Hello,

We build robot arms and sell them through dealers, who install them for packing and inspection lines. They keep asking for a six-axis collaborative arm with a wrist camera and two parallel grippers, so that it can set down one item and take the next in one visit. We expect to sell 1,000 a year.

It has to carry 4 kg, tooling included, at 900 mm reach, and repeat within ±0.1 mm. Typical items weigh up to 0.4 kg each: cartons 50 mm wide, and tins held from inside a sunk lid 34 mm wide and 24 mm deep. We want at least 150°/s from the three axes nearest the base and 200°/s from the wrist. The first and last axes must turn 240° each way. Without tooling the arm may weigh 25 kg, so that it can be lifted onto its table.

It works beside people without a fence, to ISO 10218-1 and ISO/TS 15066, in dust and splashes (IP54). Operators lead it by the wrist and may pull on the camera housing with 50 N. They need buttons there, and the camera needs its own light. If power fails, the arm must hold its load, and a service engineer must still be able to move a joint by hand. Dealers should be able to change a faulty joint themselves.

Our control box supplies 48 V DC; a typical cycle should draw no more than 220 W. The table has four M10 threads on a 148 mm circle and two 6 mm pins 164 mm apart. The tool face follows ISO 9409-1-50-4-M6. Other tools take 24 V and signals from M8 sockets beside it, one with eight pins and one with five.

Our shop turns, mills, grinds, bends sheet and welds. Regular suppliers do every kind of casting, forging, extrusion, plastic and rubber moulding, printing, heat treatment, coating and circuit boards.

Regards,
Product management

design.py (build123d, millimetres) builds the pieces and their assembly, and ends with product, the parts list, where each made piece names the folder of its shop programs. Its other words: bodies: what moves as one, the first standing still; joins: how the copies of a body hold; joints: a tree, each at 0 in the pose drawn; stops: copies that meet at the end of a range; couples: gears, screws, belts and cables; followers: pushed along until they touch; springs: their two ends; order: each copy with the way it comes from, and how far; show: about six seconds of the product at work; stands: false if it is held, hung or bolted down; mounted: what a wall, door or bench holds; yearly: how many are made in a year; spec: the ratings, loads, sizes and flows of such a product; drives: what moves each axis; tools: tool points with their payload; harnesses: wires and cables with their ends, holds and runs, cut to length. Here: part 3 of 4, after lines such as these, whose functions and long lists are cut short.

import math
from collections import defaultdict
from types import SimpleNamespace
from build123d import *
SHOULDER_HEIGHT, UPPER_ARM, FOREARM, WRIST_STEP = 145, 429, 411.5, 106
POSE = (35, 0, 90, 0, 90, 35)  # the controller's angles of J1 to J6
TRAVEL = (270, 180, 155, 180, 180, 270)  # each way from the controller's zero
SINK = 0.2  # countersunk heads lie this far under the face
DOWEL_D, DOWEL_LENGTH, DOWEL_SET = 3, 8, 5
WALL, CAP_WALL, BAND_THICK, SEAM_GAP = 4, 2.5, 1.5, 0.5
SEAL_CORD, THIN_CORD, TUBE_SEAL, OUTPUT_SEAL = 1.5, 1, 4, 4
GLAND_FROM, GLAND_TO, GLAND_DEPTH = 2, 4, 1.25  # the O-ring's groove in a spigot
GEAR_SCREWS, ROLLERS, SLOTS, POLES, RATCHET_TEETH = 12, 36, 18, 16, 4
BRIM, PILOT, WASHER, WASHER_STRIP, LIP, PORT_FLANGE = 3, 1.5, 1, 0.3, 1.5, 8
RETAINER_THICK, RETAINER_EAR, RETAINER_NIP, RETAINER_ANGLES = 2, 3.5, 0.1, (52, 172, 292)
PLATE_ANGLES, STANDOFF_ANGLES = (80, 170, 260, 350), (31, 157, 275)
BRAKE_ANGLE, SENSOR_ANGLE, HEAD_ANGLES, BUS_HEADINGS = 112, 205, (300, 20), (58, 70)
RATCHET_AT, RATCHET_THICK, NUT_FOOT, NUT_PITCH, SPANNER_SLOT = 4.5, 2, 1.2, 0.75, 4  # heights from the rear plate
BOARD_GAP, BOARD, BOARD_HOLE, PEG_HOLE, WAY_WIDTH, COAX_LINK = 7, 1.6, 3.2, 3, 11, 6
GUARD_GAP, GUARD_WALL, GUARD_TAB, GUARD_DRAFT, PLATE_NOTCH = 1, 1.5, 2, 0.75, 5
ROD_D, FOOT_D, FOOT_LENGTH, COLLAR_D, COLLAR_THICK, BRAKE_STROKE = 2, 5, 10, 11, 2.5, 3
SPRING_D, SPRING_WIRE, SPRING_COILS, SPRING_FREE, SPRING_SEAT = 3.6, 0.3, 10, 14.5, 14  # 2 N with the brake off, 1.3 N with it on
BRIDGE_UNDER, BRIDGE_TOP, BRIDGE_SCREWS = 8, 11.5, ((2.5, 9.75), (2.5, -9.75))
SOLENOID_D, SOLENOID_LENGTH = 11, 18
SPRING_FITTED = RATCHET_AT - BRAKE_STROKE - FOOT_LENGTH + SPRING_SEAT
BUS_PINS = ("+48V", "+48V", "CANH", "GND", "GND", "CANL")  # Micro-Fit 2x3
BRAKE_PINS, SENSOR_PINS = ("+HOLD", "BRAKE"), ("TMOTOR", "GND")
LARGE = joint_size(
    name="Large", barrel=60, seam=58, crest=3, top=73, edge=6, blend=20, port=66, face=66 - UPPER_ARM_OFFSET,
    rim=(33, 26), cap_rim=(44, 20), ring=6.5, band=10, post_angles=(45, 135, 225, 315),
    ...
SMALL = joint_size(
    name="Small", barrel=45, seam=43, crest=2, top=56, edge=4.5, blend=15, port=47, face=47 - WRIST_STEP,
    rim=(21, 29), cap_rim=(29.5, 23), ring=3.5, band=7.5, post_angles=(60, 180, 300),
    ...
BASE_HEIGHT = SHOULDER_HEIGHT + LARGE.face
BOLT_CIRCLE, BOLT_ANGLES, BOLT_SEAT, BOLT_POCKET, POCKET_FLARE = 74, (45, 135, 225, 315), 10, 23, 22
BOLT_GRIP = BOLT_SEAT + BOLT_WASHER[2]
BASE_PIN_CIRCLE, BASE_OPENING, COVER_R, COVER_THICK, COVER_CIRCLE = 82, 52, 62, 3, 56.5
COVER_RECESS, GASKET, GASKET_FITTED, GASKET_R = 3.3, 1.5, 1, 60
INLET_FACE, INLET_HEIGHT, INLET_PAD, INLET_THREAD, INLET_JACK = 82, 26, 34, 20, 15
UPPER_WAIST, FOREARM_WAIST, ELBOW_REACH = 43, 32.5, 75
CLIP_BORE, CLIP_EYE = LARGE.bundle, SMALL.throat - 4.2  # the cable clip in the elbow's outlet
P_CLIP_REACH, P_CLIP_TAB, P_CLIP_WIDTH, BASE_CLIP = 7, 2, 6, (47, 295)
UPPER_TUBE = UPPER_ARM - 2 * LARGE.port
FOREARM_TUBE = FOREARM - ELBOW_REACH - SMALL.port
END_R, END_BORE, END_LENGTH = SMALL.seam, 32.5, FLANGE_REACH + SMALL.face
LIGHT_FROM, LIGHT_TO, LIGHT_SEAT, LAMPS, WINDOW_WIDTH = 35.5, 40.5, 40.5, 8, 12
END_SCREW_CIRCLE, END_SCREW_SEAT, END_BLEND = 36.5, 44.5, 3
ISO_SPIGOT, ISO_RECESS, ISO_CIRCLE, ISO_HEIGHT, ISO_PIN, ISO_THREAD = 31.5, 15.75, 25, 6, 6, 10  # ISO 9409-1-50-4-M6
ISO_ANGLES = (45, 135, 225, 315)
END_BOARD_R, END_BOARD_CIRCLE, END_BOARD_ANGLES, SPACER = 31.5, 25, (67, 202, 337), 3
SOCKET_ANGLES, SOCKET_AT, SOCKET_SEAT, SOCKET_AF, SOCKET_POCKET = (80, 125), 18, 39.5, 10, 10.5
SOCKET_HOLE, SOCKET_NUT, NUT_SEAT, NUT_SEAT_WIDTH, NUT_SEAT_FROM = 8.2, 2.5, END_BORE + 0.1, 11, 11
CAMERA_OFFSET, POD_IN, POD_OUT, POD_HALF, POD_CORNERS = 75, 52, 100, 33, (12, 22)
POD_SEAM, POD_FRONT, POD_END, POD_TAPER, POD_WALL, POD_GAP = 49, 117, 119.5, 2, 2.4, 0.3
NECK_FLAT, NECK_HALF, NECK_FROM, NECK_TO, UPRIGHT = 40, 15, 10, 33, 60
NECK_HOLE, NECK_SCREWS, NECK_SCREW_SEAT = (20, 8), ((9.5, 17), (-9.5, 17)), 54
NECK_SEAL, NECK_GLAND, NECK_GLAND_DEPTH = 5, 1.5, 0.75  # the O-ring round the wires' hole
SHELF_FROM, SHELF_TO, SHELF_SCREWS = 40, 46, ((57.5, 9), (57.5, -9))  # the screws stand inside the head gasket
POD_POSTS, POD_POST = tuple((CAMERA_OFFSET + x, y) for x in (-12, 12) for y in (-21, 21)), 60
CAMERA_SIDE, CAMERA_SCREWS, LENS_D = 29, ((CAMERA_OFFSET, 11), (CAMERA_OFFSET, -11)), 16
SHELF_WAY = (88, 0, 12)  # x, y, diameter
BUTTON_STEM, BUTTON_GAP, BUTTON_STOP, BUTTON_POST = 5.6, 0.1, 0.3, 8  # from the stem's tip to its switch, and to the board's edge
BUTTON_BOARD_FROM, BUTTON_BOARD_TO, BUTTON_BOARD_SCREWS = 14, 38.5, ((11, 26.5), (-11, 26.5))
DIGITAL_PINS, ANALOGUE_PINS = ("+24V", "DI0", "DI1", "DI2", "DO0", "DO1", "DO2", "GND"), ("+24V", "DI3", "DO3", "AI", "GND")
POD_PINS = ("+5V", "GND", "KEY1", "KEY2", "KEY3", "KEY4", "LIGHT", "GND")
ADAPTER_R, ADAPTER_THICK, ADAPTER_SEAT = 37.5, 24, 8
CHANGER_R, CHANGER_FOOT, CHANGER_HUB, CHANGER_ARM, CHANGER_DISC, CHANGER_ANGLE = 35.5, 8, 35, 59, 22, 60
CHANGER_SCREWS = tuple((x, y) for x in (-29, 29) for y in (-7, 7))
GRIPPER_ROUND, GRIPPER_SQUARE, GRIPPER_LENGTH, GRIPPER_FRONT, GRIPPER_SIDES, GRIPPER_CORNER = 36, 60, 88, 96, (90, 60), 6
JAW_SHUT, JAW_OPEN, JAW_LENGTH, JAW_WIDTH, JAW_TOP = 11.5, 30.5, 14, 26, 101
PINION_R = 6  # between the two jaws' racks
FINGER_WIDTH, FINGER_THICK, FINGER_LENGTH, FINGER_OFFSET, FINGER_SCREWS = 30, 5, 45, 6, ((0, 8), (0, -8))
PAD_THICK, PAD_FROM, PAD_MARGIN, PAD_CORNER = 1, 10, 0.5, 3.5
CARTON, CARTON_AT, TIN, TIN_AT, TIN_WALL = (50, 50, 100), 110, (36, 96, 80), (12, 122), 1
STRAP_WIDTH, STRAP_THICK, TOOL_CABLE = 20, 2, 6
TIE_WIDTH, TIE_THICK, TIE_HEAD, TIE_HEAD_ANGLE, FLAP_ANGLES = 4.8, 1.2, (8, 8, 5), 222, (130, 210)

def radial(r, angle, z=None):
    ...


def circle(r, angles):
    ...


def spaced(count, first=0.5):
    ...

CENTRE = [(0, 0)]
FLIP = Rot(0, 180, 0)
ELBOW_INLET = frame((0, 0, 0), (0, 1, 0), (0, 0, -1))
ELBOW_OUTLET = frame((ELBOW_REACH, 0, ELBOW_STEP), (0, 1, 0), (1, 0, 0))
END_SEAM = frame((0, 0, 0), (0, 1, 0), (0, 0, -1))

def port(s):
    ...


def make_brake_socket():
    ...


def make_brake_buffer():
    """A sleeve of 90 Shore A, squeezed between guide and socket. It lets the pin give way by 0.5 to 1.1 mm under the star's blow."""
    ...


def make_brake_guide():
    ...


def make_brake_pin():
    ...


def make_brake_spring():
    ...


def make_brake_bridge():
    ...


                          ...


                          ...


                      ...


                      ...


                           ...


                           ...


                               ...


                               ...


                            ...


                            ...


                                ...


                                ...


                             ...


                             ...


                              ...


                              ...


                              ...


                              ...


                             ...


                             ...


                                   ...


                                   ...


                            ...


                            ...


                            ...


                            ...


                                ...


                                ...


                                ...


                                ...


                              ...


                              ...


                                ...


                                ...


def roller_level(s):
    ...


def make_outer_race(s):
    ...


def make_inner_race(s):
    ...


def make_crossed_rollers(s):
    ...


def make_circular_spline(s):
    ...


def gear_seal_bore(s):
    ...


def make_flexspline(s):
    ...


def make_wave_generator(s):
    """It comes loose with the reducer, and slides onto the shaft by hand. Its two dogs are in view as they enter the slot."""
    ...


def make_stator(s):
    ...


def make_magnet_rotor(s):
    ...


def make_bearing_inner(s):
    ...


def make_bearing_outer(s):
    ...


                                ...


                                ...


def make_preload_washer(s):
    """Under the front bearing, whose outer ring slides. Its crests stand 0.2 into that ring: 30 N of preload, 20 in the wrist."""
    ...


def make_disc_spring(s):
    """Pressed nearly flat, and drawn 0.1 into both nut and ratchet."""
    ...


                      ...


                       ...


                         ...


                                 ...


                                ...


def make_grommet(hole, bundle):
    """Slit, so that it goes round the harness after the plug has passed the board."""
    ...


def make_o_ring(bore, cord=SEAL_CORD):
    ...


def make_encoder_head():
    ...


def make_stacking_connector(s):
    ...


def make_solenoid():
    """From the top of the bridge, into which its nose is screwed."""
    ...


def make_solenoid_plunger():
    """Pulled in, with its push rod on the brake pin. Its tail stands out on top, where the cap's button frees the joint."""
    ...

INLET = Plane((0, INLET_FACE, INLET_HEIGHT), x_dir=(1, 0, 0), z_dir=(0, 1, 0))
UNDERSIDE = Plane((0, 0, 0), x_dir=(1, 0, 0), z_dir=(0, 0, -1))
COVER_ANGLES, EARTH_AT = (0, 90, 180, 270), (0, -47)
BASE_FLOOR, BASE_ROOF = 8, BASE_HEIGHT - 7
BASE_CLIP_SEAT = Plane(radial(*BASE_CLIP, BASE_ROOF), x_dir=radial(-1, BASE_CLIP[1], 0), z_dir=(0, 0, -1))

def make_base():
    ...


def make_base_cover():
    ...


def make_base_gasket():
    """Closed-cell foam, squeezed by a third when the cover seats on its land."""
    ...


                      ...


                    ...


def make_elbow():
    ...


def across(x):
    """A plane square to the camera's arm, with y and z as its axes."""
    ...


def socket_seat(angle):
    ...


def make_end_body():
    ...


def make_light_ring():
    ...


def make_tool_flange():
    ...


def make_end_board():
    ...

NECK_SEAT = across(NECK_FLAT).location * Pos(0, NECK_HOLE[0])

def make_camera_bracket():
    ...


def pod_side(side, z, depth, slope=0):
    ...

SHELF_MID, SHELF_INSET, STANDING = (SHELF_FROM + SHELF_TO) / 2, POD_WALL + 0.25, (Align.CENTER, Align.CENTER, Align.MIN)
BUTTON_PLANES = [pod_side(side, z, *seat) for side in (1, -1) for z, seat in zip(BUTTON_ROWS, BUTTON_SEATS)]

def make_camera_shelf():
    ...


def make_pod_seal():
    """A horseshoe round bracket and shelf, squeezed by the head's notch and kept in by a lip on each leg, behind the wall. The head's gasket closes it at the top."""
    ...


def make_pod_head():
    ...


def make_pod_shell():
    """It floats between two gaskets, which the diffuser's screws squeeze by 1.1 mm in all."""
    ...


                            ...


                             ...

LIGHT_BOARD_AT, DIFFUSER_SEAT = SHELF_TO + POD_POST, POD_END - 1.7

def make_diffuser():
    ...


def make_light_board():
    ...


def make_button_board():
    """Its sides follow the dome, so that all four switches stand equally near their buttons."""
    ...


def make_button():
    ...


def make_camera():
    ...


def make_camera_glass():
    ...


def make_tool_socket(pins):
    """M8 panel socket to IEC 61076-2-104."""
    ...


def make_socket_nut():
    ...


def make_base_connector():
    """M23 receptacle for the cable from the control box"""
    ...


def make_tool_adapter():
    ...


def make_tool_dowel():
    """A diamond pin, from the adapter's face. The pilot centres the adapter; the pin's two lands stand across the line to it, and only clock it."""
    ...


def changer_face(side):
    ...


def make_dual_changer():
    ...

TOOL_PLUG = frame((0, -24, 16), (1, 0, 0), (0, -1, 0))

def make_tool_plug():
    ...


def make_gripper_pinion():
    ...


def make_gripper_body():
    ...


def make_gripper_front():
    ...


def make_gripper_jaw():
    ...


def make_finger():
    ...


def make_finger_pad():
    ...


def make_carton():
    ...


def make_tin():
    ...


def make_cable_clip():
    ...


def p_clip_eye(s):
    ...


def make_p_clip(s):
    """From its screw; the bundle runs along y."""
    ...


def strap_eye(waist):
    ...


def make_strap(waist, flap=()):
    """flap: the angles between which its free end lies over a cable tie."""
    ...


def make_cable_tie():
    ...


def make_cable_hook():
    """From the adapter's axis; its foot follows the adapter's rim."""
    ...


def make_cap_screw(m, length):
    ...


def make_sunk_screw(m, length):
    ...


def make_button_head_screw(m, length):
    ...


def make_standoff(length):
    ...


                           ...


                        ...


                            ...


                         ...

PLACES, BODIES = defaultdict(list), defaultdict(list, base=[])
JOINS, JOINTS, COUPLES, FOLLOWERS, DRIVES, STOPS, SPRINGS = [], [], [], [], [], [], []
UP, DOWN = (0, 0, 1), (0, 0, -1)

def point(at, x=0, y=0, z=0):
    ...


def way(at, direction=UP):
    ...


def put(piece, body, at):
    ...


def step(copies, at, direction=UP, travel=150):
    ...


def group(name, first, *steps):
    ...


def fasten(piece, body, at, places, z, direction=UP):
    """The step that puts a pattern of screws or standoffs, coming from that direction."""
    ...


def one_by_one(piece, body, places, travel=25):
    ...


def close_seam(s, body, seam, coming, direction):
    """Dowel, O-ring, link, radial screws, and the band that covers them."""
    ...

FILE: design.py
def build_joint(number, s, at, output_at, case_body, output_body):
    """One joint module, from the bare housing to its boards; the cap goes on after the wiring."""
    name, rotor, clutch, brake, size = f"J{number}", f"J{number} rotor", f"J{number} brake ratchet", f"J{number} brake pin", s.name
    release, deck, pin_at = f"{name} brake release", at * Pos(0, 0, s.deck), at * Rot(0, 0, BRAKE_ANGLE) * Pos(s.pin_circle, 0, s.deck)
    j = SimpleNamespace(name=name, size=s, at=at, deck=deck, pin_at=pin_at)

    def fixed(piece, z=0): return put(f"{size} {piece}", case_body, at * Pos(0, 0, z))
    def spinning(piece, z=0): return put(f"{size} {piece}", rotor, at * Pos(0, 0, z))
    def driven(piece, z=0): return put(f"{size} {piece}", output_body, output_at * Pos(0, 0, z))

    j.housing, j.stator, j.plate = fixed("housing"), fixed("stator", s.motor_mid), fixed("rear plate")
    seal, shaft, magnets = fixed("lip seal", s.hub_face), spinning("rotor shaft"), spinning("magnet rotor", s.motor_mid)
    front, rear = ([spinning("bearing inner ring", z), fixed("bearing outer ring", z)] for z in (s.front_bearing, s.rear_bearing))
    cam, flexspline = spinning("wave generator"), fixed("flexspline")
    reducer = [flexspline, fixed("outer race"), fixed("crossed rollers"), driven("inner race"), driven("circular spline")]
    j.flange, tube, guide = driven("output flange"), driven("cable tube"), driven("cable guide")
    hub, motor_ring, output_ring = spinning("brake hub"), spinning("motor encoder ring", s.deck), driven("output encoder ring", s.deck)
    wheel, friction = put(f"{size} brake ratchet", clutch, deck * Rot(0, 0, BRAKE_ANGLE + 180 / RATCHET_TEETH) * Pos(0, 0, RATCHET_AT)), spinning("disc spring", s.deck + s.nut_at + 0.1)
    nut, tube_seal = spinning("brake nut", s.deck), spinning("tube seal", s.nose_face - TUBE_SEAL)
    bridge, j.solenoid = put("Brake bridge", case_body, pin_at), put("Brake solenoid", case_body, pin_at * Pos(0, 0, BRIDGE_TOP))
    plunger, pin = put("Solenoid plunger", release, pin_at * Pos(0, 0, BRIDGE_TOP)), put("Brake pin", brake, pin_at * Pos(0, 0, RATCHET_AT - BRAKE_STROKE))
    spring = put("Brake spring", case_body, pin_at * Pos(0, 0, -SPRING_SEAT))
    cup, buffer, seat = (put(f"Brake {piece}", case_body, pin_at) for piece in ("guide", "buffer", "socket"))
    steady = [driven("tube bearing inner ring", s.deck + s.tube_bearing_at), spinning("tube bearing outer ring", s.deck + s.tube_bearing_at)]
    output_seal, port_size = fixed("output seal", s.seal_at), LARGE.name if number <= 4 else size  # the heavy bus ends in J4
    lid, button = fixed("cap"), put(f"{size} brake button", case_body, pin_at * Pos(0, 0, s.top - s.deck))
    j.power, j.control = fixed("power board", s.deck + s.power_at), fixed("control board", s.deck + s.control_at)
    j.grommets = [fixed("shaft grommet", s.deck + s.power_at), put(f"{port_size} port grommet", case_body, deck * Pos(*radial(s.way_circle, s.way_angle, s.power_at)))]
    heads = [put("Encoder head", case_body, deck * Rot(0, 0, a) * Pos(r, 0, s.power_at)) for r, a in zip(s.tracks, HEAD_ANGLES)]
    header = put(s.stacker, case_body, deck * Pos(*s.header, s.power_at + BOARD))
    standoffs = fasten(f"Standoff {s.power_at}", case_body, deck, circle(s.standoff_circle, STANDOFF_ANGLES), 0)

    JOINS.extend([[j.stator, j.housing, "glue"], [seal, j.housing, "press"], [magnets, shaft, "glue"], [tube, j.flange, "press"], [tube_seal, cam, "press"],
                  *[[part, shaft, "press"] for part in (front[0], rear[0])], [cam, shaft, "glue"], [hub, shaft, "glue"], [motor_ring, nut, "glue"], [output_ring, tube, "press"],
                  [output_seal, j.housing, "press"], [seat, j.plate, "press"], [buffer, seat, "press"], [cup, buffer, "press"], [steady[1], nut, "press"], [button, lid, "snap"],
                  *[[part, j.power, "snap"] for part in j.grommets], *[[part, j.power, "solder"] for part in heads],
                  [header, j.power, "solder"]])  # a pair drawn as one: its other half is soldered to the control board
    j.steps = [
        group(f"{name} motor", shaft, step(magnets, at), step(front, at, DOWN)),
        group(f"{name} rear plate", j.plate, step(seat, at), step(buffer, at), step(cup, at), step(rear, at), step(fixed("bearing retainer", s.deck), at),
              fasten(f"Button-head M3x{s.bearing_width + 1}", case_body, deck, circle(s.retainer_circle, RETAINER_ANGLES), RETAINER_THICK)),
        group(f"{name} brake nut", nut, step(steady, at)),  # pressed with the nut on an anvil; the cable tube slides through it later
        group(f"{name} reducer", reducer, step(fixed("reducer seal", s.seat - 0.6), at)),
        group(f"{name} output", j.flange, step(guide, at), step(tube, at)),
        group(f"{name} brake", bridge, step([j.solenoid, plunger], at)),
        group(f"{name} power stage", j.power, step(heads, at, DOWN), step(header, at)),
        group(f"{name} cap", lid, step(button, at, UP, 25)),
        group(name, j.housing, step(seal, at, DOWN), step(j.stator, at), step(fixed("preload washer", s.front_bearing - WASHER), at), step(f"@{name} motor", at),
              step(f"@{name} rear plate", at), fasten(f"Screw M3x{s.bearing_width + 5}", case_body, deck, circle(s.boss_circle, PLATE_ANGLES), 0),
              step(hub, at), step(wheel, at), step(friction, at), step(f"@{name} brake nut", at),  # 5 N m, against a key in the shaft's slot
              step(cam, at, DOWN), step(tube_seal, at, DOWN), step(f"@{name} reducer", at, DOWN),
              fasten(f"Screw M{s.screw}x{s.gear_screw}", case_body, at, circle(s.gear_circle, spaced(GEAR_SCREWS, 0.15)), s.seat - BRIM - s.race_width, DOWN),
              step(output_seal, at, DOWN), step(f"@{name} output", at, DOWN),
              fasten(f"Screw M{s.screw}x{s.output_screw}", output_body, output_at, circle(s.output_circle, spaced(GEAR_SCREWS)), s.mouth, DOWN),
              step(motor_ring, at), step(output_ring, at), step(spring, at), step(pin, at), step(f"@{name} brake", at),
              fasten("Screw M3x16", case_body, pin_at, BRIDGE_SCREWS, BRIDGE_TOP), step(fixed("ratchet guard", s.deck), at),
              fasten("Screw M3x6", case_body, deck, circle(s.standoff_circle, s.guard_ends), GUARD_TAB), standoffs,
              fasten(f"Standoff {s.post}", case_body, deck, circle(s.post_circle, s.post_angles), 0), step(f"@{name} power stage", at),
              fasten(f"Standoff {BOARD_GAP}", case_body, deck, circle(s.standoff_circle, STANDOFF_ANGLES), s.power_at + BOARD), step(j.control, at),
              fasten("Screw M3x6", case_body, deck, circle(s.standoff_circle, STANDOFF_ANGLES), s.control_at + BOARD))]
    j.closing = [{"put": j.grommets, "in_place": "opened"}, step(fixed("cap band"), at, UP, 90), step(f"@{name} cap", at, UP, 70),
                 fasten("Screw M3x8", case_body, deck, circle(s.post_circle, s.post_angles), s.post + CAP_WALL)]

    parent, child = (output_body, case_body) if number < 3 else (case_body, output_body)
    axis, rotor_axis = (DOWN if number in (4, 6) else UP), (DOWN if number in (1, 2, 4, 6) else UP)
    pose, travel = POSE[number - 1], TRAVEL[number - 1]
    JOINTS.extend([{"name": name, "type": "hinge", "on": parent, "moves": child, "at": point(at, z=roller_level(s)), "axis": way(at, axis), "range": [-travel - pose, travel - pose]},
                   {"name": rotor, "type": "hinge", "on": case_body, "moves": rotor, "at": point(at, z=s.motor_mid), "axis": way(at, rotor_axis)},
                   {"name": clutch, "type": "hinge", "on": rotor, "moves": clutch, "at": point(deck, z=RATCHET_AT + 1), "axis": way(at), "holds_by": [friction, wheel]},
                   {"name": brake, "type": "slide", "on": case_body, "moves": brake, "at": point(pin_at, z=-2), "axis": way(at), "range": [0, BRAKE_STROKE]},
                   {"name": release, "type": "slide", "on": case_body, "moves": release, "at": point(pin_at, z=BRIDGE_TOP), "axis": way(at), "range": [0, BRAKE_STROKE],
                    "holds_by": [j.solenoid, plunger]}])  # only while current flows; without it the spring lifts the collar into the ratchet
    COUPLES.append({"follows": rotor, "drive": name, "ratio": s.ratio, "between": [cam, flexspline if number < 3 else reducer[-1]], "unit": True})
    DRIVES.append({"joint": name, "by": [j.stator, magnets], "rated": s.rated, "peak": s.peak, "speed": s.speed, "brake": True})
    FOLLOWERS.append({"joint": brake, "between": [pin, plunger], "toward": 1})
    STOPS.extend({"joint": release, "at": end, "between": [plunger, j.solenoid]} for end in (0, BRAKE_STROKE))
    SPRINGS.append({"copy": spring, "from": [case_body, point(pin_at, z=-SPRING_SEAT)], "to": [brake, point(pin_at, z=SPRING_FITTED - SPRING_SEAT)]})
    return j


def build_gripper(name, at, jaw_at, finger_turn):
    """finger_turn: 0 with the fingers mounted outward, 180 with them mounted inward."""
    body, front, pinion = put("Gripper body", "tool", at), put("Gripper front", "tool", at), put("Gripper pinion", f"{name} pinion", at)
    jaws, steps = [], []
    for jaw_name, side in ((name, at), (f"{name} second jaw", at * Rot(0, 0, 180))):
        jaws.append(put("Gripper jaw", jaw_name, side * Pos(jaw_at, 0, 0)))
        finger_at = side * Pos(jaw_at, 0, JAW_TOP) * Rot(0, 0, finger_turn)
        pad_at = finger_at * across(FINGER_OFFSET - PAD_THICK).location * Pos(0, (PAD_FROM + FINGER_LENGTH - PAD_MARGIN) / 2)
        finger, pad = put("Finger", jaw_name, finger_at), put("Finger pad", jaw_name, pad_at)
        steps += [group(f"{jaw_name} finger", finger, step(pad, pad_at, DOWN, 20)), step(f"@{jaw_name} finger", at), fasten("Screw M4x12", jaw_name, finger_at, FINGER_SCREWS, FINGER_THICK)]
        JOINS.append([pad, finger, "glue"])
        ends = [JAW_SHUT - jaw_at, JAW_OPEN - jaw_at]
        JOINTS.append({"name": jaw_name, "type": "slide", "on": "tool", "moves": jaw_name, "at": point(side, jaw_at, 0, GRIPPER_LENGTH), "axis": way(side, (1, 0, 0)), "range": ends})
        STOPS.extend({"joint": jaw_name, "at": end, "between": [jaws[-1], front]} for end in ends)
    JOINTS.append({"name": f"{name} pinion", "type": "hinge", "on": "tool", "moves": f"{name} pinion", "at": point(at, z=GRIPPER_LENGTH - 14), "axis": way(at, DOWN)})
    COUPLES.extend([{"follows": f"{name} pinion", "drive": name, "ratio": math.degrees(1 / PINION_R), "between": [pinion, jaws[0]], "unit": True},
                    {"follows": f"{name} second jaw", "drive": f"{name} pinion", "ratio": math.radians(PINION_R), "between": [jaws[1], pinion], "unit": True}])
    DRIVES.append({"joint": name, "by": [body, jaws[0]], "rated": 140, "peak": 140, "speed": 225})
    return [body, front, pinion, *jaws], steps


def next_housing(s, at, turn):
    """A wrist joint's output, and the housing whose side port sits in it."""
    output = at * Rot(0, 0, turn)
    return output, output * Pos(0, 0, s.face) * port(s).inverse()


OUT1 = Pos(0, 0, SHOULDER_HEIGHT)
AT1 = OUT1 * Rot(0, 0, POSE[0])
OUT2 = AT1 * port(LARGE) * Pos(0, 0, -LARGE.face)
AT2 = OUT2 * Rot(0, 0, 90 + POSE[1])
UPPER_AT = AT2 * port(LARGE)
AT3 = UPPER_AT * Pos(0, 0, UPPER_TUBE) * FLIP * port(LARGE).inverse()
OUT3 = AT3 * Rot(0, 0, 90 + POSE[2])
ELBOW_AT = OUT3 * Pos(0, 0, LARGE.face) * ELBOW_INLET.inverse()
FOREARM_AT = ELBOW_AT * ELBOW_OUTLET
AT4 = FOREARM_AT * Pos(0, 0, FOREARM_TUBE) * FLIP * port(SMALL).inverse()
OUT4, AT5 = next_housing(SMALL, AT4, -90 - POSE[3])
OUT5, AT6 = next_housing(SMALL, AT5, POSE[4] - 90)
OUT6 = AT6 * Rot(0, 0, 90 - POSE[5])
END = OUT6 * Pos(0, 0, SMALL.face) * END_SEAM.inverse()
ADAPTER_AT = END * Pos(0, 0, END_LENGTH)
CHANGER_AT = ADAPTER_AT * Pos(0, 0, ADAPTER_THICK)
RIGHT_AT, LEFT_AT = (CHANGER_AT * changer_face(side) for side in (1, -1))
END_BOARD_AT = END * Pos(0, 0, LIGHT_TO - 1 - SPACER) * UNDERSIDE.location
BUTTON_BOARD_AT = END * across(UPRIGHT + BUTTON_POST).location
SOCKETS_AT = [END * socket_seat(a).location for a in SOCKET_ANGLES]
BASE_CLIP_AT = BASE_CLIP_SEAT.offset(LARGE.post).location
END_CLIP_AT = END_BOARD_AT * Rot(0, 0, END_BOARD_ANGLES[0] + 180) * Pos(-END_BOARD_CIRCLE, 0, BOARD + SPACER)
UPPER_STRAP_AT = UPPER_AT * Pos(0, 0, UPPER_TUBE / 2) * Rot(0, 0, 160)
FOREARM_STRAP_AT = FOREARM_AT * Pos(0, 0, FOREARM_TUBE / 2) * Rot(0, 0, 35)
FLOOR, COVER_AT = Pos(), Pos(0, 0, COVER_RECESS) * UNDERSIDE.location

base = put("Base", "base", FLOOR)
J1 = build_joint(1, LARGE, AT1, OUT1, "shoulder", "base")
J2 = build_joint(2, LARGE, AT2, OUT2, "upper arm", "shoulder")
J3 = build_joint(3, LARGE, AT3, OUT3, "upper arm", "forearm")
J4 = build_joint(4, SMALL, AT4, OUT4, "forearm", "wrist 1")
J5 = build_joint(5, SMALL, AT5, OUT5, "wrist 1", "wrist 2")
J6 = build_joint(6, SMALL, AT6, OUT6, "wrist 2", "tool")
MODULES = (J1, J2, J3, J4, J5, J6)

base_group = group("base", base, step(put("Base connector", "base", INLET.location), INLET.location),
                   fasten("Screw M4x6", "base", UNDERSIDE.location, [EARTH_AT], -BASE_ROOF), fasten(f"Standoff {LARGE.post}", "base", BASE_CLIP_SEAT.location, CENTRE, 0),
                   step(put("Large P-clip", "base", BASE_CLIP_AT), BASE_CLIP_AT), fasten("Screw M3x8", "base", BASE_CLIP_AT, CENTRE, P_CLIP_TAB))
base_closing = [step(put("Base gasket", "base", COVER_AT * Pos(0, 0, -(GASKET + GASKET_FITTED) / 2)), COVER_AT), step(put("Base cover", "base", COVER_AT), COVER_AT),
                fasten("Countersunk M3x8", "base", COVER_AT, circle(COVER_CIRCLE, COVER_ANGLES), COVER_THICK - SINK)]
elbow_group = group("elbow", put("Elbow", "forearm", ELBOW_AT), step(put("Cable clip", "forearm", FOREARM_AT), FOREARM_AT))
end_groups = [
    group("tool flange", put("Tool flange", "tool", END),
          fasten("Board spacer", "tool", END_BOARD_AT, circle(END_BOARD_CIRCLE, END_BOARD_ANGLES), -SPACER), step(put("End board", "tool", END_BOARD_AT), END_BOARD_AT),
          fasten("Screw M3x10", "tool", END_BOARD_AT, circle(END_BOARD_CIRCLE, END_BOARD_ANGLES[1:]), BOARD), fasten("Board spacer", "tool", END_CLIP_AT, CENTRE, -SPACER),
          step(put("Small P-clip", "tool", END_CLIP_AT), END_CLIP_AT), fasten("Screw M3x16", "tool", END_CLIP_AT, CENTRE, P_CLIP_TAB)),
    group("camera", put("Camera shelf", "tool", END), step(put("Camera", "tool", END * Pos(CAMERA_OFFSET, 0, SHELF_TO)), END),
          fasten("Screw M3x10", "tool", END, CAMERA_SCREWS, SHELF_FROM, DOWN)),
    group("pod head", put("Pod head", "tool", END), *one_by_one("Button", "tool", [END * plane.location for plane in BUTTON_PLANES])),
    group("camera bracket", put("Camera bracket", "tool", END), step(put("Bracket seal", "tool", END * NECK_SEAT * Pos(0, 0, NECK_GLAND_DEPTH / 2)), END, (-1, 0, 0))),
    group("end module", put("End body", "tool", END), *one_by_one("Digital socket", "tool", SOCKETS_AT[:1]), *one_by_one("Analogue socket", "tool", SOCKETS_AT[1:]),
          *one_by_one("Socket nut", "tool", [at * Pos(0, 0, NUT_SEAT - SOCKET_SEAT) * FLIP for at in SOCKETS_AT], 15),
          step("@camera bracket", END, (1, 0, 0)), fasten("Screw M4x20", "tool", END * across(0).location, NECK_SCREWS, NECK_SCREW_SEAT),
          step(put("Pod seal", "tool", END), END, (1, 0, 0)),
          fasten(f"Standoff {BUTTON_POST}", "tool", BUTTON_BOARD_AT, BUTTON_BOARD_SCREWS, -BUTTON_POST), step(put("Button board", "tool", BUTTON_BOARD_AT), BUTTON_BOARD_AT),
          fasten("Screw M3x6", "tool", BUTTON_BOARD_AT, BUTTON_BOARD_SCREWS, BOARD),
          step(put("Light ring seal", "tool", END * Pos(0, 0, LIGHT_FROM + 0.4 * THIN_CORD)), END), step(put("Light ring", "tool", END), END),
          step(put("Light ring seal", "tool", END * Pos(0, 0, LIGHT_TO - 0.4 * THIN_CORD)), END), step("@tool flange", END),
          fasten("Screw M3x10", "tool", END, circle(END_SCREW_CIRCLE, spaced(LAMPS)), END_SCREW_SEAT))]
end_closing = [
    step("@camera", END, (1, 0, 0)), fasten("Screw M3x12", "tool", END, SHELF_SCREWS, SHELF_TO), fasten(f"Standoff {POD_POST}", "tool", END, POD_POSTS, SHELF_TO),
    step(put("Light board", "tool", END * Pos(0, 0, LIGHT_BOARD_AT)), END), step("@pod head", END, DOWN, 55),
    *one_by_one("Countersunk M3x8", "tool", [END * pod_side(side, SHELF_MID, SINK).location for side in (1, -1)]),
    *[step(put(piece, "tool", END), END) for piece in ("Pod head gasket", "Pod shell", "Pod front gasket", "Diffuser")],
    fasten("Button-head M3x16", "tool", END, POD_POSTS, DIFFUSER_SEAT),
    step(put("Camera glass", "tool", END * Pos(CAMERA_OFFSET, 0, POD_END - 1.2)), END)]
JOINS += [["Cable clip-1", "Elbow-1", "glue"], ["Camera glass-1", "Diffuser-1", "glue"], *[[f"Button-{k}", "Pod head-1", "snap"] for k in (1, 2, 3, 4)]]

# The seams from the base out: size, body, place, the group with the spigot, what comes on, and from which side.
chain = [{"put": ["@base"]}]
for size, body, seam, male, coming, direction in (
        (LARGE, "base", Pos(0, 0, BASE_HEIGHT), base_group, "@J1", UP),
        (LARGE, "shoulder", AT1 * port(LARGE), J1.steps[-1], "@J2", UP),
        (LARGE, "upper arm", UPPER_AT, J2.steps[-1], put("Upper arm", "upper arm", UPPER_AT), UP),
        (LARGE, "upper arm", AT3 * port(LARGE), J3.steps[-1], "@J3", DOWN),
        (LARGE, "forearm", ELBOW_AT * ELBOW_INLET, elbow_group, "@elbow", DOWN),
        (SMALL, "forearm", FOREARM_AT, elbow_group, put("Forearm", "forearm", FOREARM_AT), UP),
        (SMALL, "forearm", AT4 * port(SMALL), J4.steps[-1], "@J4", DOWN),
        (SMALL, "wrist 1", AT5 * port(SMALL), J5.steps[-1], "@J5", DOWN),
        (SMALL, "wrist 2", AT6 * port(SMALL), J6.steps[-1], "@J6", DOWN),
        (SMALL, "tool", END * END_SEAM, end_groups[-1], "@end module", DOWN)):
    dowel_step, seal_step, seam_steps = close_seam(size, body, seam, coming, direction)
    male["steps"] += [dowel_step, seal_step]
    JOINS.append([*dowel_step["put"], *male["steps"][0]["put"], "press"])
    chain += seam_steps

right_gripper, right_fingers = build_gripper("right gripper", RIGHT_AT, TIN[0] / 2 - TIN_WALL + FINGER_OFFSET - PAD_THICK, 180)
left_gripper, left_fingers = build_gripper("left gripper", LEFT_AT, CARTON[0] / 2 - FINGER_OFFSET + PAD_THICK, 0)

tooling = [
    group("adapter", put("Tool adapter", "tool", ADAPTER_AT), step(put("Tool dowel", "tool", ADAPTER_AT * Pos(ISO_CIRCLE, 0, 0)), END, DOWN)), step("@adapter", END),
    fasten("Screw M6x16", "tool", ADAPTER_AT, circle(ISO_CIRCLE, ISO_ANGLES), ADAPTER_SEAT),
    step([put("Dual changer", "tool", CHANGER_AT), *right_gripper, *left_gripper], END),
    fasten("Screw M5x16", "tool", CHANGER_AT, CHANGER_SCREWS, CHANGER_FOOT), *one_by_one("Tool plug", "tool", [CHANGER_AT * TOOL_PLUG]),
    *right_fingers, *left_fingers,
    {"put": [put("Upper arm strap", "upper arm", UPPER_STRAP_AT), put("Forearm strap", "forearm", FOREARM_STRAP_AT)], "in_place": "wound"},
    {"put": [put("Cable tie", "upper arm", UPPER_STRAP_AT)], "in_place": "wound"},
    *[step(put("Cable hook", "tool", at), at, (0, 1, 0), 20) for at in (ADAPTER_AT, ADAPTER_AT * Rot(0, 0, 180))],
    step(put("Tin", "right gripper", RIGHT_AT * Pos(0, *TIN_AT)), RIGHT_AT), step(put("Carton", "left gripper", LEFT_AT * Pos(0, 0, CARTON_AT)), LEFT_AT)]
JOINS += [["Tool dowel-1", "Tool adapter-1", "press"], ["Upper arm strap-1", "Upper arm-1", "tie"], ["Forearm strap-1", "Forearm-1", "tie"],
          ["Cable tie-1", "Upper arm strap-1", "tie"], *[[f"Cable hook-{k}", "Tool adapter-1", "glue"] for k in (1, 2)]]
hold_down = [{"put": [put(piece, "base", Pos(radial(BOLT_CIRCLE, angle, z)))], "path": [[0, 0, 35], list(radial(250, angle, 0))]}
             for piece, z in (("Washer M10", BOLT_SEAT), ("Hold-down screw", BOLT_GRIP)) for angle in BOLT_ANGLES]

ORDER = [*[s for j in MODULES for s in j.steps], base_group, elbow_group, *end_groups, *chain, *base_closing, *hold_down, *end_closing, *[s for j in MODULES for s in j.closing], *tooling]

# ---------------------------------------------------------------- wiring
# 48 V, behind a 10 A time-lag fuse in the control box: through the base connector and the bus, from control board to control board and on to the end board.
#   Each pole has two wires and two contacts: AWG20 as far as J4, then AWG24 behind a 5 A time-lag fuse at the outlet of each wrist board.
#   The control boards hold 1.3 mF in all, and each of them and the end board a 54 V suppressor; all chips and capacitors on the rail bear 75 V or more.
#   The box charges the rail through 10 ohm before it closes it, and a chopper there burns what the motors give back over 52 V.
#   The stop button is on the box's hand unit. The box brakes the motors to a stand and cuts this rail; under 41 V all six brake pins spring in.
# Guard: comparators and a latch in each joint shut its bridge and drop its brake without the processor: under 41 V, over 56 V,
#   over 30 A in the link (wrist: 12 A), over 120 C in the winding or 100 C on the bridge, and when the program hangs.
# 12 V, 1 A and 3.3 V, 0.3 A: from two step-down converters on each power board (gate drivers; current amplifiers and both encoder heads, which are soldered to it)
#   and on each control board (brake solenoid; processor and CAN transceiver). The stacking connector joins the two boards, with 20 pins on 48 V (wrist: 8).
# 24 V, 1.5 A (tool sockets, behind a resettable fuse), 5 V, 1 A (camera light) and 3.3 V: made on the end board,
#   which has a 2 A fuse of its own, four tool inputs and four outputs, lights the status ring in three colours, and reads the four buttons.
# Motors: the three half bridges of the joint's power board, by the motor's own leads; 10 A rms (12.2 peak) on J1 to J3, 4.8 A (6.6 peak) on J4 to J6.
#   At a stand one lead of J2 carries up to 14 A, so the large motors have a 30 A plug. At full speed they give back 39 and 37 V between lines.
# Encoders: the absolute motor ring commutates and gives the fine angle; the output ring tells which of the 121 turns (wrist: 101) the motor is on.
#   Both heads hang on one SPI bus, each with its own select line.
#   J1 and J6 store their own turn as the rail falls, so a joint that is freed without power may be moved by 45 degrees at most.
# Brakes: two transistors in series on the joint's control board, by the solenoid's own leads; 0.8 A for 0.1 s, then pulsed to 0.25 A.
# Camera: video and supply on a 50 ohm coax of its own from an SMA jack on the base connector. Under each cap its two plugs lock onto receptacles
#   that a short track on the control board joins. At 3 Gb/s the 3.3 m and their plugs lose about 15 of the link's 19 dB.
# Twist: each bus harness is threaded untwisted with its joint in the middle of its travel, and makes a loose turn round the axis beyond the hollow shaft.
# Grippers: 24 V, 1.5 A and RS-485 from their own box, by the cable that is strapped to the outside of the arm.
HARNESSES = []
COLOURS = {"+48V": "red", "+24V": "red", "+HOLD": "red", "+5V": "red", "GND": "black", "CANH": "yellow", "CANL": "blue",
           "MU": "yellow", "MV": "red", "MW": "blue", "BRAKE": "black", "LIGHT": "violet", "AI": "orange"}


def harness(name, after, a, b, runs, wires=(), **more):
    HARNESSES.append({"name": name, "after": after, "ends": {"a": a, "b": b}, "runs": runs, "wires": list(wires), **more})


def pin_to_pin(nets, supply, amps):
    heavy = [net[0] in "+M" or net in ("GND", "BRAKE") for net in nets]
    return [[net, f"a.{k}", f"b.{k}", f"{supply if h else 'AWG28 PTFE'} {COLOURS.get(net, 'grey')}", amps if h else 0.1] for k, (net, h) in enumerate(zip(nets, heavy), 1)]


def socket(board, ref, **more):
    return {"board": board, "ref": ref, **more}


def lead(copy, at, place, out, pitch):
    return {"on": copy, "by": "lead", "at": point(at, *place), "out": way(at, out), "row": way(at, (0, 1, 0)), "pitch": pitch}


def round_lead(copy, at, z, places):
    pins = {str(k): point(at, *p, z) for k, p in enumerate(places, 1)}
    return {"on": copy, "by": "lead", "at": point(at, z=z), "out": way(at, DOWN), "pins": pins}


def coax_plug(j, ref, side):
    """A locking MHF I plug on a U.FL receptacle of the control board, swivelled toward its grommet."""
    return socket(j.control, ref, exit=way(j.at, radial(side, j.size.way_angle, 0)), keyed="by length")


def through_shaft(j):
    """From a control board down the hollow shaft, where the loose wires take up the joint's twist.
    The plug passes the large shafts. In the wrist the harness stays with its joint, and is unplugged at its other end."""
    s, hold = j.size, f"{j.name} shaft grommet"
    return SimpleNamespace(end=socket(j.control, "J1", fitted_in_place=s is SMALL, keyed="by length"), coax=coax_plug(j, "J5", -1),
                           holds={hold: {"by": j.grommets[0], "at": point(j.deck, z=s.power_at + BOARD / 2), "along": way(j.at)}},
                           tail=[s.tails[0], hold], coax_tail=[s.coax_tail, hold], way=[point(j.at), point(j.at, z=s.mouth)])


def through_port(j):
    """From a control board down the notches in boards and rear plate, which pass the plug, and out by the side port."""
    s, hold = j.size, f"{j.name} port grommet"
    return SimpleNamespace(end=socket(j.control, "J2", keyed="by length"), coax=coax_plug(j, "J6", 1),
                           holds={hold: {"by": j.grommets[1], "at": point(j.deck, *radial(s.way_circle, s.way_angle, s.power_at + BOARD / 2)), "along": way(j.at)}},
                           tail=[s.tails[1], hold], coax_tail=[s.coax_tail, hold], way=[point(j.at, *radial(s.disc - 1, s.way_angle, s.sleeve_top))])


def bus_wires(supply, amps):
    """The wrist's thin wires begin behind a fuse."""
    plus = "+48V_OUT>+48V" if supply == "AWG24" else "+48V"
    return [[plus if net == "+48V" else net, f"a.{k}", f"b.{k}", f"{supply} silicone {COLOURS[net]}", amps] for k, net in enumerate(BUS_PINS, 1) if "CAN" not in net]


CAN_PAIR = {"kind": "2x0.05 twisted pair robot cable", "d": 1.2, "from": "a", "to": "b",
            "cores": [[net, str(k), str(k), COLOURS[net], 0.1] for k, net in enumerate(BUS_PINS, 1) if "CAN" in net]}
COAX = {"kind": "50 ohm micro coax robot cable", "d": 0.81, "amps": 0.1}


def bus(name, after, supply, amps, a, length, b, between=(), holds=(), braid_from=None):
    """Supply wires and the CAN pair from one board to the next, and beside them the camera's coax."""
    trunk = [a.tail[-1], length, *a.way, *between, *b.way[::-1], b.tail[-1]]
    k = trunk.index(braid_from or trunk[-1])  # where it twists, it stays loose
    runs = [["a", *a.tail], ["coax a", *a.coax_tail], ["b", *b.tail], ["coax b", *b.coax_tail]]
    runs += [trunk[:k + 1]] if k else []
    runs += [{"via": trunk[k:], "cover": "braid"}] if braid_from else []
    harness(name, after, a.end, b.end, runs, bus_wires(supply, amps), holds=a.holds | dict(holds) | b.holds, cables=[CAN_PAIR, {**COAX, "from": "coax a", "to": "coax b"}])
    HARNESSES[-1]["ends"] |= {"coax a": a.coax, "coax b": b.coax}


def clipped(s, at, end, tail, coax, coax_tail, **more):
    """An end of the bus: a P-clip takes the twist before it reaches the plugs."""
    hold = {"by": f"{s.name} P-clip-1", "at": point(at, *p_clip_eye(s)), "along": way(at, (0, 1, 0)), **more}
    return SimpleNamespace(end=end, coax=coax, holds={"clip": hold}, tail=[*tail, "clip"], coax_tail=[*coax_tail, "clip"], way=[])


def coil(at, *places):
    """A loose turn round the axis, which takes up most of a joint's travel by winding tighter and wider. places: radius, angle, height."""
    return [point(at, *radial(*place)) for place in places]


def service_turn(seam, r, z, wound=0):
    """In a spigot's throat: from the hollow shaft's mouth outward, and once round. wound: how far the joint stands from the middle of its travel."""
    places = ((r / 2, z - 2), (0.85 * r, z), *[(r, z)] * 4, (r, z - 4))
    return coil(seam, *[(radius, k * (360 + wound) / 6 - wound, height) for k, (radius, height) in enumerate(places)])


def base_plug(out, mates):
    """The plug pair behind the base's cover, where J1 parts from the base."""
    return {"on": base, "by": "Micro-Fit 2x3", "at": [BASE_OPENING + 3, 0, BASE_FLOOR + 5], "out": [0, out, 0], "row": [1, 0, 0], "mates": mates}


INLET_PINS = circle(7.5, spaced(len(BUS_PINS) + 1))
inlet = clipped(LARGE, BASE_CLIP_AT, base_plug(-1, "Base lead.b"), [55],
                {"on": "Base connector-1", "by": "SMA", "at": point(INLET.location, z=-INLET_JACK), "out": way(INLET.location, DOWN)}, [125, [22, 10, 22], [42, -20, 26]])
outlet = clipped(SMALL, END_CLIP_AT, socket("End board-1", "J1", after="End board-1"), [50, point(END_BOARD_AT, 8, 2, 27), point(END_BOARD_AT, 17, 10, 15)],
                 {"on": "Camera-1", "by": "U.FL", "at": point(END, SHELF_WAY[0] - 2, 0, SHELF_TO), "out": way(END, DOWN), "exit": way(END, DOWN), "after": "@camera"},
                 [115, point(END, UPRIGHT + 14, 0, NECK_HOLE[0] - 2), point(END, END_BORE, 0, NECK_HOLE[0] - 2)], after="Small P-clip-1")
harness("Base lead", "Base connector-1", round_lead("Base connector-1", INLET.location, -9, INLET_PINS[1:]), base_plug(1, "Base bus.a"),
        [["a", 100, [20, 42, 22], [42, 28, 16], "b"]], bus_wires("AWG20", 5), cables=[CAN_PAIR])
bus("Base bus", "@J1", "AWG20", 5, inlet, 300, through_shaft(J1), coil(FLOOR, (36, 257, 26), (34, 200, 33), (28, 130, 42), (16, 60, 54)))
bus("Shoulder bus", "@J2", "AWG20", 4.5, through_port(J1), 400, through_shaft(J2), service_turn(AT1 * port(LARGE), 32, 2)[::-1])
bus("Upper arm bus", "@J3", "AWG20", 3.5, through_port(J2), 440, through_port(J3), [point(j.at, LARGE.port - 3, 3, 0) for j in (J2, J3)], braid_from="J2 port grommet")
bus("Forearm bus", "@J4", "AWG20", 2.5, through_shaft(J3), 440, through_port(J4),
    [*service_turn(ELBOW_AT * ELBOW_INLET, 32, -8), "elbow", 345, point(AT4, SMALL.port - 3, 3, 0)],
    {"elbow": {"by": "Cable clip-1", "at": point(FOREARM_AT, 0, CLIP_EYE), "along": way(FOREARM_AT), "after": "@elbow"}}, "elbow")
bus("Wrist 1 bus", "@J5", "AWG24", 1.8, through_shaft(J4), 250, through_port(J5), service_turn(AT5 * port(SMALL), 19, 1))
bus("Wrist 2 bus", "@J6", "AWG24", 1.3, through_shaft(J5), 270, through_port(J6), service_turn(AT6 * port(SMALL), 19, 1, POSE[4]))
bus("End bus", "@end module", "AWG24", 0.6, through_shaft(J6), 340, outlet,
    coil(END_BOARD_AT, (10, 270, 34), (17, 200, 37), (20, 130, 38), (20, 60, 37), (20, 350, 35), (20, 270, 32), (21, 200, 27), (21, 130, 16)))
harness("Earth", "Screw M4x6-1", round_lead("Base connector-1", INLET.location, -9, INLET_PINS[:1]),
        {"on": "Screw M4x6-1", "by": "ring M4", "at": point(UNDERSIDE.location, *EARTH_AT, -BASE_ROOF), "out": [0.6, -0.8, 0], "row": list(DOWN)},
        [["a", 90, [18, 35, INLET_HEIGHT + 14], "b"]], [["PE", "a.1", "b.1", "1.5 mm2 green-yellow"]])

for j in MODULES:
    s, z = j.size, j.size.motor_mid + j.size.stator_length / 2 - 3
    leads, gallery = j.at * Rot(0, 0, s.lead_angle), s.stator + 10
    plug = socket(j.power, "J2", by="MR60") if s is LARGE else socket(j.power, "J2", after=f"@{j.name} power stage")
    harness(f"{j.name} motor", j.stator, lead(j.stator, leads, (s.stator - 2, 0, z), (1, 0, 0), s.lead_pitch), plug,
            [["a", s.tails[2], point(j.at, *radial(gallery, (s.lead_angle + s.motor_plug[1]) / 2, s.lead_sag)), "b"]], pin_to_pin(s.motor_pins, *s.motor_wire))
    harness(f"{j.name} thermistor", j.stator, lead(j.stator, leads, (s.stator - 2, 0, z + 2.5), (1, 0, 0), 1), socket(j.power, "J3", after=f"@{j.name} power stage"),
            [["a", s.tails[3], point(j.at, *radial(gallery, (s.lead_angle + SENSOR_ANGLE) / 2, z - 4)), "b"]], pin_to_pin(SENSOR_PINS, "AWG28 PTFE", 0.1))
    harness(f"{j.name} brake", j.control, lead(j.solenoid, j.pin_at, (-SOLENOID_D / 2, 0, BRIDGE_TOP + SOLENOID_LENGTH - 1), (-1, 0, 0), 1.2), socket(j.control, "J3"),
            [["a", 24, point(j.pin_at, -13.5, -7.5, s.control_at + 4.5), "b"]], pin_to_pin(BRAKE_PINS, "AWG26 PTFE", 0.25))

for name, ref, at, nets in zip(("Digital socket", "Analogue socket"), ("J2", "J3"), SOCKETS_AT, (DIGITAL_PINS, ANALOGUE_PINS)):
    harness(name, "@tool flange", round_lead(f"{name}-1", at, -10, circle(1.5, spaced(len(nets) - 1)) + CENTRE), socket("End board-1", ref, fitted_in_place=True),
            [["a", 50, "b"]], pin_to_pin(nets, "AWG26 PTFE", 1.5))
harness("Pod", "@tool flange", socket("End board-1", "J4"), socket("Button board-1", "J1", fitted_in_place=True),
        [["a", 115, point(END, END_BORE, 0, NECK_HOLE[0]), point(END, UPRIGHT + 12, 0, NECK_HOLE[0]), point(END, UPRIGHT + 24, 0, NECK_HOLE[0] + 7), "b"]],
        pin_to_pin(POD_PINS, "AWG26 PTFE", 0.4))
harness("Light", "Light board-1", socket("Button board-1", "J3"), socket("Light board-1", "J1"),
        [{"via": ["a", 100, point(END, SHELF_WAY[0] + 3.5, 0, SHELF_FROM), "b"], "cover": "twisted"}], pin_to_pin(("+5V", "LIGHT"), "AWG28 PTFE", 0.12))

GRIPPER_CORES = (("RS485A", "white"), ("RS485B", "brown"), ("DI1", "green"), ("DI0", "yellow"), ("+24V", "grey"), ("DO1", "pink"), ("DO0", "blue"), ("GND", "red"))
# Beyond its open end this cable lies loose for some metres on its way to the grippers' box, and pays out as J1 turns
harness("Gripper cable", "Forearm strap-1",
        {"on": "Dual changer-1", "drawn": "Tool plug-1", "by": "M8 8", "at": point(CHANGER_AT * TOOL_PLUG, z=28), "out": way(CHANGER_AT * TOOL_PLUG)},
        {"by": "open", "at": [30, 400, TOOL_CABLE / 2 + 1], "out": [0, -1, 0]},
        [["a", 855, [490, -345, 430], [520, -270, 475], [505, -170, 555], [440, -130, 610], [360, -185, 635], [295, -280, 650], [210, -290, 645],
          [160, -230, 625], "forearm", 630, [15, -115, 575], [-55, -30, 535], [-15, 90, 510], [80, 135, 460], "upper arm", 520, [85, 170, 200], [50, 250, 25], "b"]],
        holds={"forearm": {"by": "Forearm strap-1", "at": point(FOREARM_STRAP_AT, strap_eye(FOREARM_WAIST)), "along": way(FOREARM_AT)},
               "upper arm": {"by": "Upper arm strap-1", "at": point(UPPER_STRAP_AT, strap_eye(UPPER_WAIST)), "along": way(UPPER_AT)}},
        cables=[{"kind": "8x0.25 screened robot cable", "d": TOOL_CABLE, "from": "a", "to": "b",
                 "cores": [[net, str(k), str(k), colour, 1.5 if net in ("+24V", "GND") else 0.1] for k, (net, colour) in enumerate(GRIPPER_CORES, 1)]}])


def copies(name, piece):
    return [at * piece for at in PLACES[name]]


if __name__ == "__main__":
    assembly = Compound(children=[
        *copies("Base", make_base()),  # Base
        *copies("Base cover", make_base_cover()),  # Base cover
        *copies("Base gasket", make_base_gasket()),  # Base gasket
        *copies("Brake bridge", make_brake_bridge()),  # Brake bridge
        *copies("Brake buffer", make_brake_buffer()),  # Brake buffer
        *copies("Brake guide", make_brake_guide()),  # Brake guide
        *copies("Brake pin", make_brake_pin()),  # Brake pin
        *copies("Brake socket", make_brake_socket()),  # Brake socket
        *copies("Brake spring", make_brake_spring()),  # Brake spring
        *copies("Button", make_button()),  # Button
        *copies("Button board", make_button_board()),  # Button board
        *copies("Camera bracket", make_camera_bracket()),  # Camera bracket
        *copies("Camera shelf", make_camera_shelf()),  # Camera shelf
        *copies("Diffuser", make_diffuser()),  # Diffuser
        *copies("Elbow", make_elbow()),  # Elbow
        *copies("End board", make_end_board()),  # End board
        *copies("End body", make_end_body()),  # End body
        *copies("Finger", make_finger()),  # Finger
        *copies("Finger pad", make_finger_pad()),  # Finger pad
        *copies("Forearm", make_forearm()),  # Forearm
        *copies("Large bearing retainer", make_large_bearing_retainer()),  # Large bearing retainer
        *copies("Large brake button", make_large_brake_button()),  # Large brake button
        *copies("Large brake hub", make_large_brake_hub()),  # Large brake hub
        *copies("Large brake nut", make_large_brake_nut()),  # Large brake nut
        *copies("Large brake ratchet", make_large_brake_ratchet()),  # Large brake ratchet
        *copies("Large cable guide", make_large_cable_guide()),  # Large cable guide
        *copies("Large cable tube", make_large_cable_tube()),  # Large cable tube
        *copies("Large cap", make_large_cap()),  # Large cap
        *copies("Large cap band", make_large_cap_band()),  # Large cap band
        *copies("Large control board", make_large_control_board()),  # Large control board
        *copies("Large housing", make_large_housing()),  # Large housing
        *copies("Large output flange", make_large_output_flange()),  # Large output flange
        *copies("Large power board", make_large_power_board()),  # Large power board
        *copies("Large ratchet guard", make_large_ratchet_guard()),  # Large ratchet guard
        *copies("Large rear plate", make_large_rear_plate()),  # Large rear plate
        *copies("Large rotor shaft", make_large_rotor_shaft()),  # Large rotor shaft
        *copies("Large seam band", make_large_seam_band()),  # Large seam band
        *copies("Light board", make_light_board()),  # Light board
        *copies("Light ring", make_light_ring()),  # Light ring
        *copies("Pod front gasket", make_pod_front_gasket()),  # Pod front gasket
        *copies("Pod head", make_pod_head()),  # Pod head
        *copies("Pod head gasket", make_pod_head_gasket()),  # Pod head gasket
        *copies("Pod seal", make_pod_seal()),  # Pod seal
        *copies("Pod shell", make_pod_shell()),  # Pod shell
        *copies("Small bearing retainer", make_small_bearing_retainer()),  # Small bearing retainer
        *copies("Small brake button", make_small_brake_button()),  # Small brake button
        *copies("Small brake hub", make_small_brake_hub()),  # Small brake hub
        *copies("Small brake nut", make_small_brake_nut()),  # Small brake nut
        *copies("Small brake ratchet", make_small_brake_ratchet()),  # Small brake ratchet
        *copies("Small cable guide", make_small_cable_guide()),  # Small cable guide
        *copies("Small cable tube", make_small_cable_tube()),  # Small cable tube
        *copies("Small cap", make_small_cap()),  # Small cap
        *copies("Small cap band", make_small_cap_band()),  # Small cap band
        *copies("Small control board", make_small_control_board()),  # Small control board
        *copies("Small housing", make_small_housing()),  # Small housing
        *copies("Small output flange", make_small_output_flange()),  # Small output flange
        *copies("Small power board", make_small_power_board()),  # Small power board
        *copies("Small ratchet guard", make_small_ratchet_guard()),  # Small ratchet guard
        *copies("Small rear plate", make_small_rear_plate()),  # Small rear plate
        *copies("Small rotor shaft", make_small_rotor_shaft()),  # Small rotor shaft
        *copies("Small seam band", make_small_seam_band()),  # Small seam band
        *copies("Tool adapter", make_tool_adapter()),  # Tool adapter
        *copies("Tool flange", make_tool_flange()),  # Tool flange
        *copies("Upper arm", make_upper_arm()),  # Upper arm
        *copies("Analogue socket", make_tool_socket(5)),  # Analogue socket
        *copies("Base connector", make_base_connector()),  # Base connector
        *copies("Board spacer", make_board_spacer()),  # Board spacer
        *copies("Bracket seal", make_o_ring(NECK_SEAL, THIN_CORD)),  # Bracket seal
        *copies("Brake solenoid", make_solenoid()),  # Brake solenoid
        *copies("Cable clip", make_cable_clip()),  # Cable clip
        *copies("Cable hook", make_cable_hook()),  # Cable hook
        *copies("Cable tie", make_cable_tie()),  # Cable tie
        *copies("Camera", make_camera()),  # Camera
        *copies("Camera glass", make_camera_glass()),  # Camera glass
        *copies("Carton", make_carton()),  # Carton
        *copies("Digital socket", make_tool_socket(8)),  # Digital socket
        *copies("Dowel", make_dowel(DOWEL_D, DOWEL_LENGTH)),  # Dowel
        *copies("Dual changer", make_dual_changer()),  # Dual changer
        *copies("Encoder head", make_encoder_head()),  # Encoder head
        *copies("Forearm strap", make_strap(FOREARM_WAIST)),  # Forearm strap
        *copies("Gripper body", make_gripper_body()),  # Gripper body
        *copies("Gripper front", make_gripper_front()),  # Gripper front
        *copies("Gripper jaw", make_gripper_jaw()),  # Gripper jaw
        *copies("Gripper pinion", make_gripper_pinion()),  # Gripper pinion
        *copies("Hold-down screw", make_hold_down_screw()),  # Hold-down screw
        *copies("Large bearing inner ring", make_bearing_inner(LARGE)),  # Large bearing inner ring
        *copies("Large bearing outer ring", make_bearing_outer(LARGE)),  # Large bearing outer ring
        *copies("Large circular spline", make_circular_spline(LARGE)),  # Large circular spline
        *copies("Large crossed rollers", make_crossed_rollers(LARGE)),  # Large crossed rollers
        *copies("Large disc spring", make_disc_spring(LARGE)),  # Large disc spring
        *copies("Large flexspline", make_flexspline(LARGE)),  # Large flexspline
        *copies("Large inner race", make_inner_race(LARGE)),  # Large inner race
        *copies("Large lip seal", make_lip_seal(LARGE)),  # Large lip seal
        *copies("Large magnet rotor", make_magnet_rotor(LARGE)),  # Large magnet rotor
        *copies("Large motor encoder ring", make_motor_encoder_ring(LARGE)),  # Large motor encoder ring
        *copies("Large outer race", make_outer_race(LARGE)),  # Large outer race
        *copies("Large output encoder ring", make_output_encoder_ring(LARGE)),  # Large output encoder ring
        *copies("Large output seal", make_output_seal(LARGE)),  # Large output seal
        *copies("Large P-clip", make_p_clip(LARGE)),  # Large P-clip
        *copies("Large port grommet", make_grommet(WAY_WIDTH, LARGE.bundle)),  # Large port grommet
        *copies("Large preload washer", make_preload_washer(LARGE)),  # Large preload washer
        *copies("Large reducer seal", make_o_ring(gear_seal_bore(LARGE))),  # Large reducer seal
        *copies("Large seam seal", make_o_ring(LARGE.spigot - GLAND_DEPTH)),  # Large seam seal
        *copies("Large shaft grommet", make_grommet(LARGE.grommet, LARGE.bundle)),  # Large shaft grommet
        *copies("Large stator", make_stator(LARGE)),  # Large stator
        *copies("Large tube bearing inner ring", make_tube_bearing_inner(LARGE)),  # Large tube bearing inner ring
        *copies("Large tube bearing outer ring", make_tube_bearing_outer(LARGE)),  # Large tube bearing outer ring
        *copies("Large tube seal", make_tube_seal(LARGE)),  # Large tube seal
        *copies("Large wave generator", make_wave_generator(LARGE)),  # Large wave generator
        *copies("Light ring seal", make_o_ring(LIGHT_SEAT, THIN_CORD)),  # Light ring seal
        *copies("Long stacking connector", make_stacking_connector(LARGE)),  # Long stacking connector
        *copies("Small bearing inner ring", make_bearing_inner(SMALL)),  # Small bearing inner ring
        *copies("Small bearing outer ring", make_bearing_outer(SMALL)),  # Small bearing outer ring
        *copies("Small circular spline", make_circular_spline(SMALL)),  # Small circular spline
        *copies("Small crossed rollers", make_crossed_rollers(SMALL)),  # Small crossed rollers
        *copies("Small disc spring", make_disc_spring(SMALL)),  # Small disc spring
        *copies("Small flexspline", make_flexspline(SMALL)),  # Small flexspline
        *copies("Small inner race", make_inner_race(SMALL)),  # Small inner race
        *copies("Small lip seal", make_lip_seal(SMALL)),  # Small lip seal
        *copies("Small magnet rotor", make_magnet_rotor(SMALL)),  # Small magnet rotor
        *copies("Small motor encoder ring", make_motor_encoder_ring(SMALL)),  # Small motor encoder ring
        *copies("Small outer race", make_outer_race(SMALL)),  # Small outer race
        *copies("Small output encoder ring", make_output_encoder_ring(SMALL)),  # Small output encoder ring
        *copies("Small output seal", make_output_seal(SMALL)),  # Small output seal
        *copies("Small P-clip", make_p_clip(SMALL)),  # Small P-clip
        *copies("Small port grommet", make_grommet(WAY_WIDTH, SMALL.bundle)),  # Small port grommet
        *copies("Small preload washer", make_preload_washer(SMALL)),  # Small preload washer
        *copies("Small reducer seal", make_o_ring(gear_seal_bore(SMALL))),  # Small reducer seal
        *copies("Small seam seal", make_o_ring(SMALL.spigot - GLAND_DEPTH)),  # Small seam seal
        *copies("Small shaft grommet", make_grommet(SMALL.grommet, SMALL.bundle)),  # Small shaft grommet
        *copies("Small stator", make_stator(SMALL)),  # Small stator
        *copies("Small tube bearing inner ring", make_tube_bearing_inner(SMALL)),  # Small tube bearing inner ring
        *copies("Small tube bearing outer ring", make_tube_bearing_outer(SMALL)),  # Small tube bearing outer ring
        *copies("Small tube seal", make_tube_seal(SMALL)),  # Small tube seal
        *copies("Small wave generator", make_wave_generator(SMALL)),  # Small wave generator
        *copies("Socket nut", make_socket_nut()),  # Socket nut
        *copies("Solenoid plunger", make_solenoid_plunger()),  # Solenoid plunger
        *copies("Stacking connector", make_stacking_connector(SMALL)),  # Stacking connector
        *copies("Tin", make_tin()),  # Tin
        *copies("Tool dowel", make_tool_dowel()),  # Tool dowel
        *copies("Tool plug", make_tool_plug()),  # Tool plug
        *copies("Upper arm strap", make_strap(UPPER_WAIST, FLAP_ANGLES)),  # Upper arm strap
        *copies("Washer M10", make_bolt_washer()),  # Washer M10
        *copies("Button-head M3x16", make_button_head_screw(3, 16)),  # Button-head M3x16
        *copies("Button-head M3x6", make_button_head_screw(3, 6)),  # Button-head M3x6
        *copies("Button-head M3x8", make_button_head_screw(3, 8)),  # Button-head M3x8
        *copies("Countersunk M3x10", make_sunk_screw(3, 10)),  # Countersunk M3x10
        *copies("Countersunk M3x8", make_sunk_screw(3, 8)),  # Countersunk M3x8
        *copies("Countersunk M4x12", make_sunk_screw(4, 12)),  # Countersunk M4x12
        *copies("Screw M3x10", make_cap_screw(3, 10)),  # Screw M3x10
        *copies("Screw M3x12", make_cap_screw(3, 12)),  # Screw M3x12
        *copies("Screw M3x16", make_cap_screw(3, 16)),  # Screw M3x16
        *copies("Screw M3x25", make_cap_screw(3, 25)),  # Screw M3x25
        *copies("Screw M3x6", make_cap_screw(3, 6)),  # Screw M3x6
        *copies("Screw M3x8", make_cap_screw(3, 8)),  # Screw M3x8
        *copies("Screw M4x12", make_cap_screw(4, 12)),  # Screw M4x12
        *copies("Screw M4x20", make_cap_screw(4, 20)),  # Screw M4x20
        *copies("Screw M4x25", make_cap_screw(4, 25)),  # Screw M4x25
        *copies("Screw M4x30", make_cap_screw(4, 30)),  # Screw M4x30
        *copies("Screw M4x6", make_cap_screw(4, 6)),  # Screw M4x6
        *copies("Screw M5x16", make_cap_screw(5, 16)),  # Screw M5x16
        *copies("Screw M6x16", make_cap_screw(6, 16)),  # Screw M6x16
        *copies("Standoff 15", make_standoff(15)),  # Standoff 15
        *copies("Standoff 17", make_standoff(17)),  # Standoff 17
        *copies("Standoff 30", make_standoff(30)),  # Standoff 30
        *copies("Standoff 32", make_standoff(32)),  # Standoff 32
        *copies("Standoff 60", make_standoff(60)),  # Standoff 60
        *copies("Standoff 7", make_standoff(7)),  # Standoff 7
